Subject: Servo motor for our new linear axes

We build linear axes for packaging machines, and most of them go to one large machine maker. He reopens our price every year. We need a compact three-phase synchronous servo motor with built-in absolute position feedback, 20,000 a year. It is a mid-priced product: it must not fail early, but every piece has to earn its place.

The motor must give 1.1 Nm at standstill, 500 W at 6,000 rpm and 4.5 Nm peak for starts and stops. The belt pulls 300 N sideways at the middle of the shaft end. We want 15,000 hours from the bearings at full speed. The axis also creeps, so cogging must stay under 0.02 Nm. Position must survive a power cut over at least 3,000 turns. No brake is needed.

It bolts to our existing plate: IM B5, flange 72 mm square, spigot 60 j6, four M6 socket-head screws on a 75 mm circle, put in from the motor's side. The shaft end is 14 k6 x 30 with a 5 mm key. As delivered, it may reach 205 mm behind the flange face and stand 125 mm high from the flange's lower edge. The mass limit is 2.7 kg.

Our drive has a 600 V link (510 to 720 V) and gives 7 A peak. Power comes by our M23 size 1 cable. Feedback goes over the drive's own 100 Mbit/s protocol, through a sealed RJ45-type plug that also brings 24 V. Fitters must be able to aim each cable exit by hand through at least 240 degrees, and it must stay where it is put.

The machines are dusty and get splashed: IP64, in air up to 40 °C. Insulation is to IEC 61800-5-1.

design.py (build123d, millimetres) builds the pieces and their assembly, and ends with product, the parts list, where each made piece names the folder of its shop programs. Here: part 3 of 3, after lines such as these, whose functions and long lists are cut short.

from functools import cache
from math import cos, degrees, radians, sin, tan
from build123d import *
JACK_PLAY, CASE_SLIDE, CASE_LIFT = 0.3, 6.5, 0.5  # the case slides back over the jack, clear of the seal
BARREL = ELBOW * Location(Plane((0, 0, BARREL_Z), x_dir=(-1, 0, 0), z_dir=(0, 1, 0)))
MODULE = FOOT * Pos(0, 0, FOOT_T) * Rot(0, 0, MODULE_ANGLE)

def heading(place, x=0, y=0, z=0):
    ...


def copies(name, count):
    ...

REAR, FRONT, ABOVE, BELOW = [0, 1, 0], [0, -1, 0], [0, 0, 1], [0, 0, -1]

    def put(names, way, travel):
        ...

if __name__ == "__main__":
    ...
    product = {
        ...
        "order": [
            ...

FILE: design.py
            {"group": "rear shield", "steps": [{"put": ["Rear shield-1"]}, put(["Dowel-2", "Housing O-ring-1", "Wave washer-1"], FRONT, 40), put("Bearing O-ring-1", FRONT, 40)]},
            put("@rear shield", REAR, 45),
            put(copies("Sealing washer", 4), REAR, 25),
            put(copies("Tie screw", 4), REAR, 125),
            put("Port O-ring-1", ABOVE, 10),
            # the crimped leads are threaded through the loose socket and latched in the insert outside its mouth; then their slack is drawn back through the open shield
            {"group": "insert", "steps": [{"put": ["Power insert-1"]}, put(copies("Power contact", 6), heading(BARREL, z=-1), 25)]},
            {"group": "socket", "steps": [{"put": ["Power socket base-1", "Power socket elbow-1"]}, put("Lead sleeve-1", BELOW, 10), put("@insert", heading(BARREL, z=1), 30)]},
            put("@socket", ABOVE, 15),
            put(["Socket screw-3", "Socket screw-4"], ABOVE, 45),
            # the two screws under the barrel go in from above, with the elbow swivelled half a turn
            *[{"put": [name], "path": [[0, 0, 8.05], [way * 20, 0, 0]]} for name, way in (("Socket screw-1", 1), ("Socket screw-2", -1))],
            put("Earth lug-1", REAR, 10),
            put("Toothed washer-1", REAR, 10),
            put("Earth screw-1", REAR, 15),
            put("Power cap-1", heading(BARREL, z=1), 12),
            put(["Encoder body-1", "Encoder rotor-1"], REAR, 25),
            put("Encoder screw-1", REAR, 55),
            put("Encoder clamp-1", REAR, 35),
            put(copies("Clamp screw", 2), REAR, 40),
            put("Encoder plug-1", REAR, 10),
            {"group": "gasket", "steps": [{"put": ["Cover gasket-1"]}, put(copies("Cover spacer", 4), REAR, 5)]},
            put("@gasket", REAR, 35),
            put("Encoder cover-1", REAR, 40),
            put(copies("Cover screw", 4), REAR, 70),
            put("Port O-ring-2", ABOVE, 10),
            put("Module foot-1", ABOVE, 45),
            put(copies("Foot screw", 4), ABOVE, 45),
            # the module is closed and tested on the bench; the harness's plug is drawn up through the foot, on its slack, and pushed into the pivot
            {"group": "module", "steps": [
                {"put": ["Interface board-1"]},
                put("Signal jack-1", ABOVE, 10),
                put("Pivot socket-1", BELOW, 10),
                put("Module floor-1", BELOW, 20),
                put(copies("Board screw", 2), ABOVE, 25),
                put("Module seal-1", ABOVE, 30),
                {"put": ["Module case-1"], "path": [[0, 0, CASE_LIFT], heading(MODULE, y=-CASE_SLIDE), [0, 0, 30]]},
                put([*copies("Case screw", 4), "Tolerance ring-1"], BELOW, 20),
                put("Pivot O-ring-1", BELOW, 10),
                put("Pivot plug-1", BELOW, 20)]},
            put("@module", ABOVE, 50),
            put("Pivot screw-1", [1, 0, 0], 45),
            put("Pivot screw-2", [-1, 0, 0], 25),
            put("Signal cap-1", heading(MODULE, y=-1), 15),
            put("Key-1", BELOW, 10),
            put(["Rating label-1", "Hot-surface sign-1"], ABOVE, 10),
        ],
        "show": [{"move": {"power swivel": -85}, "seconds": 0.8}, {"move": {"signal swivel": -157}, "seconds": 1},
                 {"move": {"shaft": 180}, "seconds": 0.7}, {"move": {"shaft": 90}, "seconds": 0.5}, {"move": {"shaft": 1440}, "seconds": 2, "steady": True},
                 {"move": {"signal swivel": 0}, "seconds": 0.8}, {"move": {"power swivel": 0}, "seconds": 0.6}],
        "stands": False,
        "mounted": ["Front shield-1"],
        "spec": {"grams": 2700, "volts": 600, "watts": 500, "ip": 64, "mates": [["Front shield-1", "PCD 75"]], "loads": [{"joint": "shaft", "newton_metres": 4.5}]},
    }
